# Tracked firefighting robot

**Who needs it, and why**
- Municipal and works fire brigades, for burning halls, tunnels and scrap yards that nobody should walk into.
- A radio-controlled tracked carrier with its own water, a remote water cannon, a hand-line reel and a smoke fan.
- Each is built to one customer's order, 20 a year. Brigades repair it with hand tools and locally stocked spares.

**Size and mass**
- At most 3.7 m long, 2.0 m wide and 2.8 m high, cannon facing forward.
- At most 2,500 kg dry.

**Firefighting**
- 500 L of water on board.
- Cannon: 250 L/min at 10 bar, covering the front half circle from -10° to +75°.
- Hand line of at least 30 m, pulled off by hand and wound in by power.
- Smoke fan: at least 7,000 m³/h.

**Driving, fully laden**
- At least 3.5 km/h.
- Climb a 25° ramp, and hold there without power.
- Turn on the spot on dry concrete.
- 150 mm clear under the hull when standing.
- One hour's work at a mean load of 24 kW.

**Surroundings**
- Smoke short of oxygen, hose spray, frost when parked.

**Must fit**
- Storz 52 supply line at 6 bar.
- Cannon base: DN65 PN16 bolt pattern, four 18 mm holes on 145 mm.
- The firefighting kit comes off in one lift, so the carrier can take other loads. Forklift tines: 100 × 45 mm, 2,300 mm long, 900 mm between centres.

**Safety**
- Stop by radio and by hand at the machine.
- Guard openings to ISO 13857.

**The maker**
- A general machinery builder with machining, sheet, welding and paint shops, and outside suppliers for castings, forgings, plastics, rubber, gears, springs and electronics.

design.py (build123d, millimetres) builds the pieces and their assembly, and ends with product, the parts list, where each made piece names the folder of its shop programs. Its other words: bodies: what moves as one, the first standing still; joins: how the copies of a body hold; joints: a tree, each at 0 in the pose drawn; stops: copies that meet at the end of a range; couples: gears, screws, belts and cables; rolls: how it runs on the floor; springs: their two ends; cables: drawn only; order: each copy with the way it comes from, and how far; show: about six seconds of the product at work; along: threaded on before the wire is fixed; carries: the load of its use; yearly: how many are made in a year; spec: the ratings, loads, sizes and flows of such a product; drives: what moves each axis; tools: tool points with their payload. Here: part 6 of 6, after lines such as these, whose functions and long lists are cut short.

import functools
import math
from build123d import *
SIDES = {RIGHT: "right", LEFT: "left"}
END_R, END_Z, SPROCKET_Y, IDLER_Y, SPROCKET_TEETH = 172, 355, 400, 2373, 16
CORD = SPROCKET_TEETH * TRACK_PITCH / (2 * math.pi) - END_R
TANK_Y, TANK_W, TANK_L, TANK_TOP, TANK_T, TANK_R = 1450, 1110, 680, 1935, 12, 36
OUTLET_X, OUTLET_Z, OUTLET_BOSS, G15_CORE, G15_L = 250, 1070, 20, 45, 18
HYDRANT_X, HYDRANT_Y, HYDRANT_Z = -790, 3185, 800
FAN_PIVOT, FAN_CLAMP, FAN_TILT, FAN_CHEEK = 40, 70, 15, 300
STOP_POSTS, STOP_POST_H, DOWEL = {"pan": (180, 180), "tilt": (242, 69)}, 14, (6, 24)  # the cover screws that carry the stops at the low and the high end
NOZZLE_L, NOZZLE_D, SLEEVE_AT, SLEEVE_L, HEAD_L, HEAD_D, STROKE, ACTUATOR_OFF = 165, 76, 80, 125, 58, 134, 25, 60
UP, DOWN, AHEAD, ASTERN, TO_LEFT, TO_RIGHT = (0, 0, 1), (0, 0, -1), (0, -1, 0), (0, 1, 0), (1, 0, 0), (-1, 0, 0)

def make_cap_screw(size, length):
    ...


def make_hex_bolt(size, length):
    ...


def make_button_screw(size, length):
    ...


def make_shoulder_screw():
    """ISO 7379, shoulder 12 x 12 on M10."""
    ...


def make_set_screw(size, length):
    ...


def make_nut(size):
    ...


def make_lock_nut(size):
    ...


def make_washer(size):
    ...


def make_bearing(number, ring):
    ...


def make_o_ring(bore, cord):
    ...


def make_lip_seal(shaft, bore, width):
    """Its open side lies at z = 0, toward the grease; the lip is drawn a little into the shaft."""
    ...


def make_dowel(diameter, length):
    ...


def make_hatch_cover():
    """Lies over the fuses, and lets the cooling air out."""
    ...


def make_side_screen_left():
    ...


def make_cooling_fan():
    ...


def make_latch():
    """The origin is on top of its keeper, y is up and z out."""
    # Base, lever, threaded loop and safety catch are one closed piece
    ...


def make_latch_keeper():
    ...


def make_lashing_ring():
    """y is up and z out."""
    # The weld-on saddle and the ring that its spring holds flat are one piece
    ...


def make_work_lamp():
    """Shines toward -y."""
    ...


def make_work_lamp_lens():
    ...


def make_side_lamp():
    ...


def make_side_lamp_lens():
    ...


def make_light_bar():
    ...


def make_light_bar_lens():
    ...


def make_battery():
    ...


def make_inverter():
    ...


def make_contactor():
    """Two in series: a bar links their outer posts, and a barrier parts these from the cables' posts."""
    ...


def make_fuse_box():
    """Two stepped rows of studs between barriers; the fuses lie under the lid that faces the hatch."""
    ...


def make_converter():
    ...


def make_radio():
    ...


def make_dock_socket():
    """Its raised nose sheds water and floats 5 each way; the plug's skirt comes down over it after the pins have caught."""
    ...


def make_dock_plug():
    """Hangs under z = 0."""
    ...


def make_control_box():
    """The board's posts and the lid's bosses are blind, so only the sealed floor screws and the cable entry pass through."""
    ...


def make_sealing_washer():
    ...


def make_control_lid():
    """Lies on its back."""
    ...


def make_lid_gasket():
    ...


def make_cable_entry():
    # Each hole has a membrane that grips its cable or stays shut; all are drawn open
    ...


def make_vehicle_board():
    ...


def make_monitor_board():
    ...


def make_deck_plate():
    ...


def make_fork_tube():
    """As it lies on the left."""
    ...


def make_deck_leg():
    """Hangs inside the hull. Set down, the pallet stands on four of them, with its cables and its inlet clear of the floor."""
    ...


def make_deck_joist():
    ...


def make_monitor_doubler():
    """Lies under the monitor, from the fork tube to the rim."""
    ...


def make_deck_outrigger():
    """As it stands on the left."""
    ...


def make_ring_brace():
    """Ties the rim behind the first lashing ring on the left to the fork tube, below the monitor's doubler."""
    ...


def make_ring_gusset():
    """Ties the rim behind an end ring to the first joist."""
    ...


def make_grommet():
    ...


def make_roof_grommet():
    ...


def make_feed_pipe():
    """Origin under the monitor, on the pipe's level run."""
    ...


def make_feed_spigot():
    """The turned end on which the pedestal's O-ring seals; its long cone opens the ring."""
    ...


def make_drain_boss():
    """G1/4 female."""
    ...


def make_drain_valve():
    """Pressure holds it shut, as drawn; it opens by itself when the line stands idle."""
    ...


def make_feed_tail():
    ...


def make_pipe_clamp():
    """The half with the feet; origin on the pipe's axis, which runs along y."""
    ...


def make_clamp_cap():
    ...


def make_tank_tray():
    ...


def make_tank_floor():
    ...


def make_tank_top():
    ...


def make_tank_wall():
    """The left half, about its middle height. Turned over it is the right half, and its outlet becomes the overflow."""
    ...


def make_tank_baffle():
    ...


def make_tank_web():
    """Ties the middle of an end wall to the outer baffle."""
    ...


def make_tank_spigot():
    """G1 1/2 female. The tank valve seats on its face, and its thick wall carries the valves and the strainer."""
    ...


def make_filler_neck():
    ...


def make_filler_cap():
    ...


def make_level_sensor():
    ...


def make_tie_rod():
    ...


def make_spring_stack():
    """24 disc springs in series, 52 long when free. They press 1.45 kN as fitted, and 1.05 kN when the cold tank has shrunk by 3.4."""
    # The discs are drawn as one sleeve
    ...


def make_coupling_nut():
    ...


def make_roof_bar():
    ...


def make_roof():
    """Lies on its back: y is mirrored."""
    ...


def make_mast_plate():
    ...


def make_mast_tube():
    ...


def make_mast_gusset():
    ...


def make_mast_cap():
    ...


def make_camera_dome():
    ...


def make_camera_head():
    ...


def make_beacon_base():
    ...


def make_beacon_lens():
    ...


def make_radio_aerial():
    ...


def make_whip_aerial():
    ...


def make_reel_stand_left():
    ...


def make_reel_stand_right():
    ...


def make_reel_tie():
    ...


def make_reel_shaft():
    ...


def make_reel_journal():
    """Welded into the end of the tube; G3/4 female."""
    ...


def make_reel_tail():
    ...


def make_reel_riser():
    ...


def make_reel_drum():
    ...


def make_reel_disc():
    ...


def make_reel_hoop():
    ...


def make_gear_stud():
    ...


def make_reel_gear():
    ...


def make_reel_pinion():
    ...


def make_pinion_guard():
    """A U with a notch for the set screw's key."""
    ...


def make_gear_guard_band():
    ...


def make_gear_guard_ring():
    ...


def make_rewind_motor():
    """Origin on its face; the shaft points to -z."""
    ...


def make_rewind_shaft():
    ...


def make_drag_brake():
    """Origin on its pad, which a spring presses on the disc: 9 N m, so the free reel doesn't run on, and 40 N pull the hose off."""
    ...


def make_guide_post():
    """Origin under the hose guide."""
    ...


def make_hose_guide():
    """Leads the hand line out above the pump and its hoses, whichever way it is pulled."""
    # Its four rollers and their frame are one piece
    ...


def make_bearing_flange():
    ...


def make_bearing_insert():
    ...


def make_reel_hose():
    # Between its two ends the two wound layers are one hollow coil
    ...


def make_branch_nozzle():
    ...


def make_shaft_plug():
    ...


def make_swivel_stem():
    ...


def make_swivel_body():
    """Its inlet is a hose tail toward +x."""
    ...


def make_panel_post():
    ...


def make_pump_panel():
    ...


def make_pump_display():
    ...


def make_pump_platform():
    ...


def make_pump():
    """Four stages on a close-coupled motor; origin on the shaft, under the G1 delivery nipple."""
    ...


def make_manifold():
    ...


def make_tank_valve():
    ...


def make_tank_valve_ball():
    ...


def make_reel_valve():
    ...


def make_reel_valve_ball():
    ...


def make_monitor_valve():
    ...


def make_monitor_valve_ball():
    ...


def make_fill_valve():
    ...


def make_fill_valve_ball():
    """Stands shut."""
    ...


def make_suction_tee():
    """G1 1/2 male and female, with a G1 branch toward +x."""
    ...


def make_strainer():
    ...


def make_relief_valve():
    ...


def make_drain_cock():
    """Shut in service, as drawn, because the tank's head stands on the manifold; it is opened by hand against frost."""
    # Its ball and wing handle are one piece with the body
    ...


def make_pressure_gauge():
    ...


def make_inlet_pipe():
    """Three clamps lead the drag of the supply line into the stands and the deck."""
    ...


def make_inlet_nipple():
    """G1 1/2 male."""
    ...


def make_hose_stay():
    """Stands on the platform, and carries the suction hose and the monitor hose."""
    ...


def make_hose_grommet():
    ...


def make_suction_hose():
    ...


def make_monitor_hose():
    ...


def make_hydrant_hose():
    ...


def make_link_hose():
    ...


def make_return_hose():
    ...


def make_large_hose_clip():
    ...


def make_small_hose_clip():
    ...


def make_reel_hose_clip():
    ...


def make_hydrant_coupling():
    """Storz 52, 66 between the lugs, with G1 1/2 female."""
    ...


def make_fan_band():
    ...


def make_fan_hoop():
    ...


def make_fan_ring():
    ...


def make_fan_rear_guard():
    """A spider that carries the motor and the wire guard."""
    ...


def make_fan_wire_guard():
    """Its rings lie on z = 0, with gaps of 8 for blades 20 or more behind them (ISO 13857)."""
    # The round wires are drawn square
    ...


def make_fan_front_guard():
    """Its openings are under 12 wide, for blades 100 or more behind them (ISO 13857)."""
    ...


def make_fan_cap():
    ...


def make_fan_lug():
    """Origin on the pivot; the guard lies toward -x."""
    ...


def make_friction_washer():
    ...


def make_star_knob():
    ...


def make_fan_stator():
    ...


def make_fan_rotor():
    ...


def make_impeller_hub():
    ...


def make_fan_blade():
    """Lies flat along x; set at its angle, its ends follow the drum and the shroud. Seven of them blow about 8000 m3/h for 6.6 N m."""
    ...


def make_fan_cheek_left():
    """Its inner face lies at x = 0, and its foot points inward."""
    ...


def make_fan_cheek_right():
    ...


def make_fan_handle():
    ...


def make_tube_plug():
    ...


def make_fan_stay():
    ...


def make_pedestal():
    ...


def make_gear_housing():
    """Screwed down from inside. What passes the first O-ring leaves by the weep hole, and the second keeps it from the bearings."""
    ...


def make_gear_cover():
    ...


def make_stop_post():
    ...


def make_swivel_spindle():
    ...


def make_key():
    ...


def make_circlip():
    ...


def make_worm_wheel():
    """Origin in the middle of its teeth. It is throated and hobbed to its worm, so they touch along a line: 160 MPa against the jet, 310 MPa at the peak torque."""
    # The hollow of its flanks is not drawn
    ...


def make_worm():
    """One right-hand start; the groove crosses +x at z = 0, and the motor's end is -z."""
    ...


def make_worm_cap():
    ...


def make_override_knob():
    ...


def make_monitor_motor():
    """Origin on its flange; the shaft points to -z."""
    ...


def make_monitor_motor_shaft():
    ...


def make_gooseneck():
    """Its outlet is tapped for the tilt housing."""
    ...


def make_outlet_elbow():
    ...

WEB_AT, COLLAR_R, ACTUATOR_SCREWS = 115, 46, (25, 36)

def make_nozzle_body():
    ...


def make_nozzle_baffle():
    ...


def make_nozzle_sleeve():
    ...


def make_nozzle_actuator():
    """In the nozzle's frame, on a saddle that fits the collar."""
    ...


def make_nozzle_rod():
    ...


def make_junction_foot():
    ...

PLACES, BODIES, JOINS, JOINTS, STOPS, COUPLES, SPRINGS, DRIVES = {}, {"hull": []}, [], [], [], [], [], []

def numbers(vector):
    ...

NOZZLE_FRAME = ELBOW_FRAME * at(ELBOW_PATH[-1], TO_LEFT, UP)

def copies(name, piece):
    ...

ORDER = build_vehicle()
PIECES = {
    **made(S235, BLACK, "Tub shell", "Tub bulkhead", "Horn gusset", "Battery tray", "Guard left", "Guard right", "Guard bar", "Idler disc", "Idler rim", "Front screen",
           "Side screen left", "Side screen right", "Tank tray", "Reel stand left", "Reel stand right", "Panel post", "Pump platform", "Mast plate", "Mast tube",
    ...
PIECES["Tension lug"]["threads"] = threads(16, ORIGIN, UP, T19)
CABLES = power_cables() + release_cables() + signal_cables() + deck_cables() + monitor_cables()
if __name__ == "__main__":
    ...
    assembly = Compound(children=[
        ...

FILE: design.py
        *copies("Cooling fan", make_cooling_fan()),  # Cooling fan
        *copies("Cap screw M4x45", make_cap_screw(4, 45)),  # Cap screw M4x45
        *copies("Inverter", make_inverter()),  # Inverter
        *copies("Side screen left", make_side_screen_left()),  # Side screen left
        *copies("Contactor", make_contactor()),  # Contactor
        *copies("Cap screw M6x12", make_cap_screw(6, 12)),  # Cap screw M6x12
        *copies("Fuse box", make_fuse_box()),  # Fuse box
        *copies("Converter", make_converter()),  # Converter
        *copies("Radio", make_radio()),  # Radio
        *copies("Dock socket", make_dock_socket()),  # Dock socket
        *copies("Hatch cover", make_hatch_cover()),  # Hatch cover
        *copies("Control box", make_control_box()),  # Control box
        *copies("Cable entry", make_cable_entry()),  # Cable entry
        *copies("Vehicle board", make_vehicle_board()),  # Vehicle board
        *copies("Cap screw M3x6", make_cap_screw(3, 6)),  # Cap screw M3x6
        *copies("Sealing washer", make_sealing_washer()),  # Sealing washer
        *copies("Control lid", make_control_lid()),  # Control lid
        *copies("Lid gasket", make_lid_gasket()),  # Lid gasket
        *copies("Button screw M4x8", make_button_screw(4, 8)),  # Button screw M4x8
        *copies("Battery", make_battery()),  # Battery
        *copies("Deck plate", make_deck_plate()),  # Deck plate
        *copies("Fork tube", make_fork_tube()),  # Fork tube
        *copies("Deck joist", make_deck_joist()),  # Deck joist
        *copies("Monitor doubler", make_monitor_doubler()),  # Monitor doubler
        *copies("Ring brace", make_ring_brace()),  # Ring brace
        *copies("Deck outrigger", make_deck_outrigger()),  # Deck outrigger
        *copies("Deck leg", make_deck_leg()),  # Deck leg
        *copies("Lashing ring", make_lashing_ring()),  # Lashing ring
        *copies("Ring gusset", make_ring_gusset()),  # Ring gusset
        *copies("Latch keeper", make_latch_keeper()),  # Latch keeper
        *copies("Feed pipe", make_feed_pipe()),  # Feed pipe
        *copies("Feed tail", make_feed_tail()),  # Feed tail
        *copies("Feed spigot", make_feed_spigot()),  # Feed spigot
        *copies("Drain boss", make_drain_boss()),  # Drain boss
        *copies("Drain valve", make_drain_valve()),  # Drain valve
        *copies("Pipe clamp", make_pipe_clamp()),  # Pipe clamp
        *copies("Clamp cap", make_clamp_cap()),  # Clamp cap
        *copies("Cap screw M5x40", make_cap_screw(5, 40)),  # Cap screw M5x40
        *copies("Hex bolt M8x30", make_hex_bolt(8, 30)),  # Hex bolt M8x30
        *copies("Lock nut M8", make_lock_nut(8)),  # Lock nut M8
        *copies("Dock plug", make_dock_plug()),  # Dock plug
        *copies("Grommet", make_grommet()),  # Grommet
        *copies("Roof grommet", make_roof_grommet()),  # Roof grommet
        *copies("Light bar", make_light_bar()),  # Light bar
        *copies("Light bar lens", make_light_bar_lens()),  # Light bar lens
        *copies("Work lamp", make_work_lamp()),  # Work lamp
        *copies("Work lamp lens", make_work_lamp_lens()),  # Work lamp lens
        *copies("Side lamp", make_side_lamp()),  # Side lamp
        *copies("Side lamp lens", make_side_lamp_lens()),  # Side lamp lens
        *copies("Tank tray", make_tank_tray()),  # Tank tray
        *copies("Tank floor", make_tank_floor()),  # Tank floor
        *copies("Tank baffle", make_tank_baffle()),  # Tank baffle
        *copies("Tank web", make_tank_web()),  # Tank web
        *copies("Tank wall", make_tank_wall()),  # Tank wall
        *copies("Tank spigot", make_tank_spigot()),  # Tank spigot
        *copies("Tank top", make_tank_top()),  # Tank top
        *copies("Filler neck", make_filler_neck()),  # Filler neck
        *copies("Level sensor", make_level_sensor()),  # Level sensor
        *copies("Tank valve", make_tank_valve()),  # Tank valve
        *copies("Tank valve ball", make_tank_valve_ball()),  # Tank valve ball
        *copies("Suction tee", make_suction_tee()),  # Suction tee
        *copies("Fill valve", make_fill_valve()),  # Fill valve
        *copies("Fill valve ball", make_fill_valve_ball()),  # Fill valve ball
        *copies("Strainer", make_strainer()),  # Strainer
        *copies("Roof", make_roof()),  # Roof
        *copies("Roof bar", make_roof_bar()),  # Roof bar
        *copies("Mast plate", make_mast_plate()),  # Mast plate
        *copies("Mast tube", make_mast_tube()),  # Mast tube
        *copies("Mast gusset", make_mast_gusset()),  # Mast gusset
        *copies("Mast cap", make_mast_cap()),  # Mast cap
        *copies("Hex bolt M8x20", make_hex_bolt(8, 20)),  # Hex bolt M8x20
        *copies("Camera dome", make_camera_dome()),  # Camera dome
        *copies("Camera head", make_camera_head()),  # Camera head
        *copies("Beacon base", make_beacon_base()),  # Beacon base
        *copies("Beacon lens", make_beacon_lens()),  # Beacon lens
        *copies("Radio aerial", make_radio_aerial()),  # Radio aerial
        *copies("Whip aerial", make_whip_aerial()),  # Whip aerial
        *copies("Washer M16", make_washer(16)),  # Washer M16
        *copies("Hex bolt M16x140", make_hex_bolt(16, 140)),  # Hex bolt M16x140
        *copies("Coupling nut", make_coupling_nut()),  # Coupling nut
        *copies("Tie rod", make_tie_rod()),  # Tie rod
        *copies("Spring stack", make_spring_stack()),  # Spring stack
        *copies("Filler cap", make_filler_cap()),  # Filler cap
        *copies("Reel shaft", make_reel_shaft()),  # Reel shaft
        *copies("Reel drum", make_reel_drum()),  # Reel drum
        *copies("Reel riser", make_reel_riser()),  # Reel riser
        *copies("Reel tail", make_reel_tail()),  # Reel tail
        *copies("Reel disc", make_reel_disc()),  # Reel disc
        *copies("Reel hoop", make_reel_hoop()),  # Reel hoop
        *copies("Reel journal", make_reel_journal()),  # Reel journal
        *copies("Gear stud", make_gear_stud()),  # Gear stud
        *copies("Reel gear", make_reel_gear()),  # Reel gear
        *copies("Cap screw M8x20", make_cap_screw(8, 20)),  # Cap screw M8x20
        *copies("Reel hose", make_reel_hose()),  # Reel hose
        *copies("Reel hose clip", make_reel_hose_clip()),  # Reel hose clip
        *copies("Branch nozzle", make_branch_nozzle()),  # Branch nozzle
        *copies("Reel tie", make_reel_tie()),  # Reel tie
        *copies("Reel stand right", make_reel_stand_right()),  # Reel stand right
        *copies("Pinion guard", make_pinion_guard()),  # Pinion guard
        *copies("Gear guard band", make_gear_guard_band()),  # Gear guard band
        *copies("Gear guard ring", make_gear_guard_ring()),  # Gear guard ring
        *copies("Bearing flange", make_bearing_flange()),  # Bearing flange
        *copies("Bearing insert", make_bearing_insert()),  # Bearing insert
        *copies("Hex bolt M12x40", make_hex_bolt(12, 40)),  # Hex bolt M12x40
        *copies("Lock nut M12", make_lock_nut(12)),  # Lock nut M12
        *copies("Rewind motor", make_rewind_motor()),  # Rewind motor
        *copies("Rewind shaft", make_rewind_shaft()),  # Rewind shaft
        *copies("Reel pinion", make_reel_pinion()),  # Reel pinion
        *copies("Set screw M6x6", make_set_screw(6, 6)),  # Set screw M6x6
        *copies("Panel post", make_panel_post()),  # Panel post
        *copies("Pump panel", make_pump_panel()),  # Pump panel
        *copies("Pump display", make_pump_display()),  # Pump display
        *copies("Hex bolt M8x25", make_hex_bolt(8, 25)),  # Hex bolt M8x25
        *copies("Set screw M8x8", make_set_screw(8, 8)),  # Set screw M8x8
        *copies("Reel stand left", make_reel_stand_left()),  # Reel stand left
        *copies("Drag brake", make_drag_brake()),  # Drag brake
        *copies("Nut M16", make_nut(16)),  # Nut M16
        *copies("Shaft plug", make_shaft_plug()),  # Shaft plug
        *copies("Swivel stem", make_swivel_stem()),  # Swivel stem
        *copies("Swivel body", make_swivel_body()),  # Swivel body
        *copies("Hex bolt M12x30", make_hex_bolt(12, 30)),  # Hex bolt M12x30
        *copies("Pump platform", make_pump_platform()),  # Pump platform
        *copies("Pump", make_pump()),  # Pump
        *copies("Hex bolt M10x30", make_hex_bolt(10, 30)),  # Hex bolt M10x30
        *copies("Manifold", make_manifold()),  # Manifold
        *copies("Reel valve", make_reel_valve()),  # Reel valve
        *copies("Reel valve ball", make_reel_valve_ball()),  # Reel valve ball
        *copies("Monitor valve", make_monitor_valve()),  # Monitor valve
        *copies("Monitor valve ball", make_monitor_valve_ball()),  # Monitor valve ball
        *copies("Relief valve", make_relief_valve()),  # Relief valve
        *copies("Drain cock", make_drain_cock()),  # Drain cock
        *copies("Pressure gauge", make_pressure_gauge()),  # Pressure gauge
        *copies("Hose stay", make_hose_stay()),  # Hose stay
        *copies("Hose grommet", make_hose_grommet()),  # Hose grommet
        *copies("Link hose", make_link_hose()),  # Link hose
        *copies("Inlet pipe", make_inlet_pipe()),  # Inlet pipe
        *copies("Inlet nipple", make_inlet_nipple()),  # Inlet nipple
        *copies("Hydrant coupling", make_hydrant_coupling()),  # Hydrant coupling
        *copies("Hose guide", make_hose_guide()),  # Hose guide
        *copies("Guide post", make_guide_post()),  # Guide post
        *copies("Suction hose", make_suction_hose()),  # Suction hose
        *copies("Monitor hose", make_monitor_hose()),  # Monitor hose
        *copies("Hydrant hose", make_hydrant_hose()),  # Hydrant hose
        *copies("Return hose", make_return_hose()),  # Return hose
        *copies("Small hose clip", make_small_hose_clip()),  # Small hose clip
        *copies("Large hose clip", make_large_hose_clip()),  # Large hose clip
        *copies("Fan cheek right", make_fan_cheek_right()),  # Fan cheek right
        *copies("Fan stay", make_fan_stay()),  # Fan stay
        *copies("Fan handle", make_fan_handle()),  # Fan handle
        *copies("Fan cheek left", make_fan_cheek_left()),  # Fan cheek left
        *copies("Tube plug", make_tube_plug()),  # Tube plug
        *copies("Fan rear guard", make_fan_rear_guard()),  # Fan rear guard
        *copies("Fan lug", make_fan_lug()),  # Fan lug
        *copies("Fan band", make_fan_band()),  # Fan band
        *copies("Fan hoop", make_fan_hoop()),  # Fan hoop
        *copies("Fan ring", make_fan_ring()),  # Fan ring
        *copies("Fan wire guard", make_fan_wire_guard()),  # Fan wire guard
        *copies("Button screw M5x12", make_button_screw(5, 12)),  # Button screw M5x12
        *copies("Fan stator", make_fan_stator()),  # Fan stator
        *copies("Fan rotor", make_fan_rotor()),  # Fan rotor
        *copies("Impeller hub", make_impeller_hub()),  # Impeller hub
        *copies("Fan blade", make_fan_blade()),  # Fan blade
        *copies("Fan front guard", make_fan_front_guard()),  # Fan front guard
        *copies("Fan cap", make_fan_cap()),  # Fan cap
        *copies("Button screw M6x20", make_button_screw(6, 20)),  # Button screw M6x20
        *copies("Lock nut M6", make_lock_nut(6)),  # Lock nut M6
        *copies("Button screw M5x8", make_button_screw(5, 8)),  # Button screw M5x8
        *copies("Friction washer", make_friction_washer()),  # Friction washer
        *copies("Shoulder screw", make_shoulder_screw()),  # Shoulder screw
        *copies("Star knob", make_star_knob()),  # Star knob
        *copies("Pedestal", make_pedestal()),  # Pedestal
        *copies("Pipe seal", make_o_ring(41, 3)),  # Pipe seal
        *copies("Flange seal", make_o_ring(42, 3)),  # Flange seal
        *copies("Gear housing", make_gear_housing()),  # Gear housing
        *copies("Cap screw M6x35", make_cap_screw(6, 35)),  # Cap screw M6x35
        *copies("Swivel spindle", make_swivel_spindle()),  # Swivel spindle
        *copies("Dowel", make_dowel(*DOWEL)),  # Dowel
        *copies("Neck seal", make_o_ring(52, 2.5)),  # Neck seal
        *copies("Gear cover", make_gear_cover()),  # Gear cover
        *copies("Cover seal", make_o_ring(96, 2)),  # Cover seal
        *copies("Bearing 6910 inner", make_bearing("6910", "inner")),  # Bearing 6910 inner
        *copies("Bearing 6910 outer", make_bearing("6910", "outer")),  # Bearing 6910 outer
        *copies("Key", make_key()),  # Key
        *copies("Worm wheel", make_worm_wheel()),  # Worm wheel
        *copies("Circlip", make_circlip()),  # Circlip
        *copies("Spindle seal", make_o_ring(44, 2.5)),  # Spindle seal
        *copies("Cap screw M5x16", make_cap_screw(5, 16)),  # Cap screw M5x16
        *copies("Stop post", make_stop_post()),  # Stop post
        *copies("Cap screw M5x30", make_cap_screw(5, 30)),  # Cap screw M5x30
        *copies("Worm", make_worm()),  # Worm
        *copies("Bearing 6002 inner", make_bearing("6002", "inner")),  # Bearing 6002 inner
        *copies("Bearing 6002 outer", make_bearing("6002", "outer")),  # Bearing 6002 outer
        *copies("Worm cap", make_worm_cap()),  # Worm cap
        *copies("Lip seal 12x22x5", make_lip_seal(12, 22, 5)),  # Lip seal 12x22x5
        *copies("Cap screw M4x12", make_cap_screw(4, 12)),  # Cap screw M4x12
        *copies("Override knob", make_override_knob()),  # Override knob
        *copies("Set screw M5x12", make_set_screw(5, 12)),  # Set screw M5x12
        *copies("Monitor motor", make_monitor_motor()),  # Monitor motor
        *copies("Monitor motor shaft", make_monitor_motor_shaft()),  # Monitor motor shaft
        *copies("Gooseneck", make_gooseneck()),  # Gooseneck
        *copies("Cap screw M6x25", make_cap_screw(6, 25)),  # Cap screw M6x25
        *copies("Outlet elbow", make_outlet_elbow()),  # Outlet elbow
        *copies("Nozzle body", make_nozzle_body()),  # Nozzle body
        *copies("Nozzle baffle", make_nozzle_baffle()),  # Nozzle baffle
        *copies("Cap screw M8x50", make_cap_screw(8, 50)),  # Cap screw M8x50
        *copies("Nozzle sleeve", make_nozzle_sleeve()),  # Nozzle sleeve
        *copies("Nozzle actuator", make_nozzle_actuator()),  # Nozzle actuator
        *copies("Nozzle rod", make_nozzle_rod()),  # Nozzle rod
        *copies("Cap screw M4x16", make_cap_screw(4, 16)),  # Cap screw M4x16
        *copies("Junction foot", make_junction_foot()),  # Junction foot
        *copies("Monitor board", make_monitor_board()),  # Monitor board
        *copies("Latch", make_latch()),  # Latch
    ])


def driving(distance):
    """The tracks lay themselves down at the pitch line of the sprockets."""
    return {"roll": distance, **{f"{name} sprocket": round(math.degrees(distance / (END_R + CORD)), 1) for name in SIDES.values()}}


JET = numbers((NOZZLE_FRAME * Pos(0, 0, SLEEVE_AT + SLEEVE_L)).position)

product = {
    "name": "Tracked firefighting robot",
    "yearly": 20,
    "pieces": PIECES,
    "bodies": BODIES,
    "joins": JOINS,
    "joints": JOINTS,
    "stops": STOPS,
    "couples": COUPLES,
    "springs": SPRINGS,
    "drives": DRIVES,
    "rolls": {"along": list(AHEAD), "wheels": []},
    "tools": [{"on": "Nozzle sleeve-1", "at": JET, "payload_kg": 1}],
    "carries": [{"on": ["Tank floor-1"], "newtons": 6300}],  # water to the brim; the overflow lets it hold 567 L
    "spec": {"size": [3305, 1740, 2615], "grams": 2050000,
             "volts": 51.2, "watts": 24000, "run_hours": 1, "mates": [["Pedestal-1", "PCD 145"]],
             "loads": [{"on": "Nozzle body-1", "newtons": 190, "way": numbers(-NOZZLE_FRAME.z_axis.direction), "at": JET},  # 250 L/min at 10 bar
                       {"in": "Gooseneck-1", "bar": 12}, {"in": "Manifold-1", "bar": 12}],
             # The 10 bar hold from the pump on; the tank and the suction line are open to the air
             "flows": [{"of": "water", "bar": 10, "in": [OUTLET_X, TANK_Y + TANK_L / 2, OUTLET_Z], "out": numbers((NOZZLE_FRAME * Pos(0, 12, WEB_AT + 20)).position),
                        "open": {"monitor valve": 0}, "shut": {"monitor valve": 90}},
                       {"of": "water", "bar": 6, "in": [HYDRANT_X, HYDRANT_Y, HYDRANT_Z - 70], "out": [OUTLET_X, TANK_Y + TANK_L / 2, OUTLET_Z],
                        "open": {"fill valve": 90, "monitor valve": 90}, "shut": {"fill valve": 0}}]},
    "cables": CABLES,
    "order": ORDER,
    "show": [{"move": driving(900), "seconds": 1.5},
             {"move": {"pan": -70, "tilt": 45, "fan tilt": FAN_TILT, "fan": 720, "reel": 120}, "seconds": 1.5},
             {"move": {"pan": 55, "tilt": 15, "sleeve": -STROKE, "fan": 2160, "reel": 360}, "seconds": 2},
             {"move": {"pan": 0, "tilt": 0, "sleeve": 0, "fan tilt": 0, "fan": 2880, **driving(0)}, "seconds": 1.5}],
}
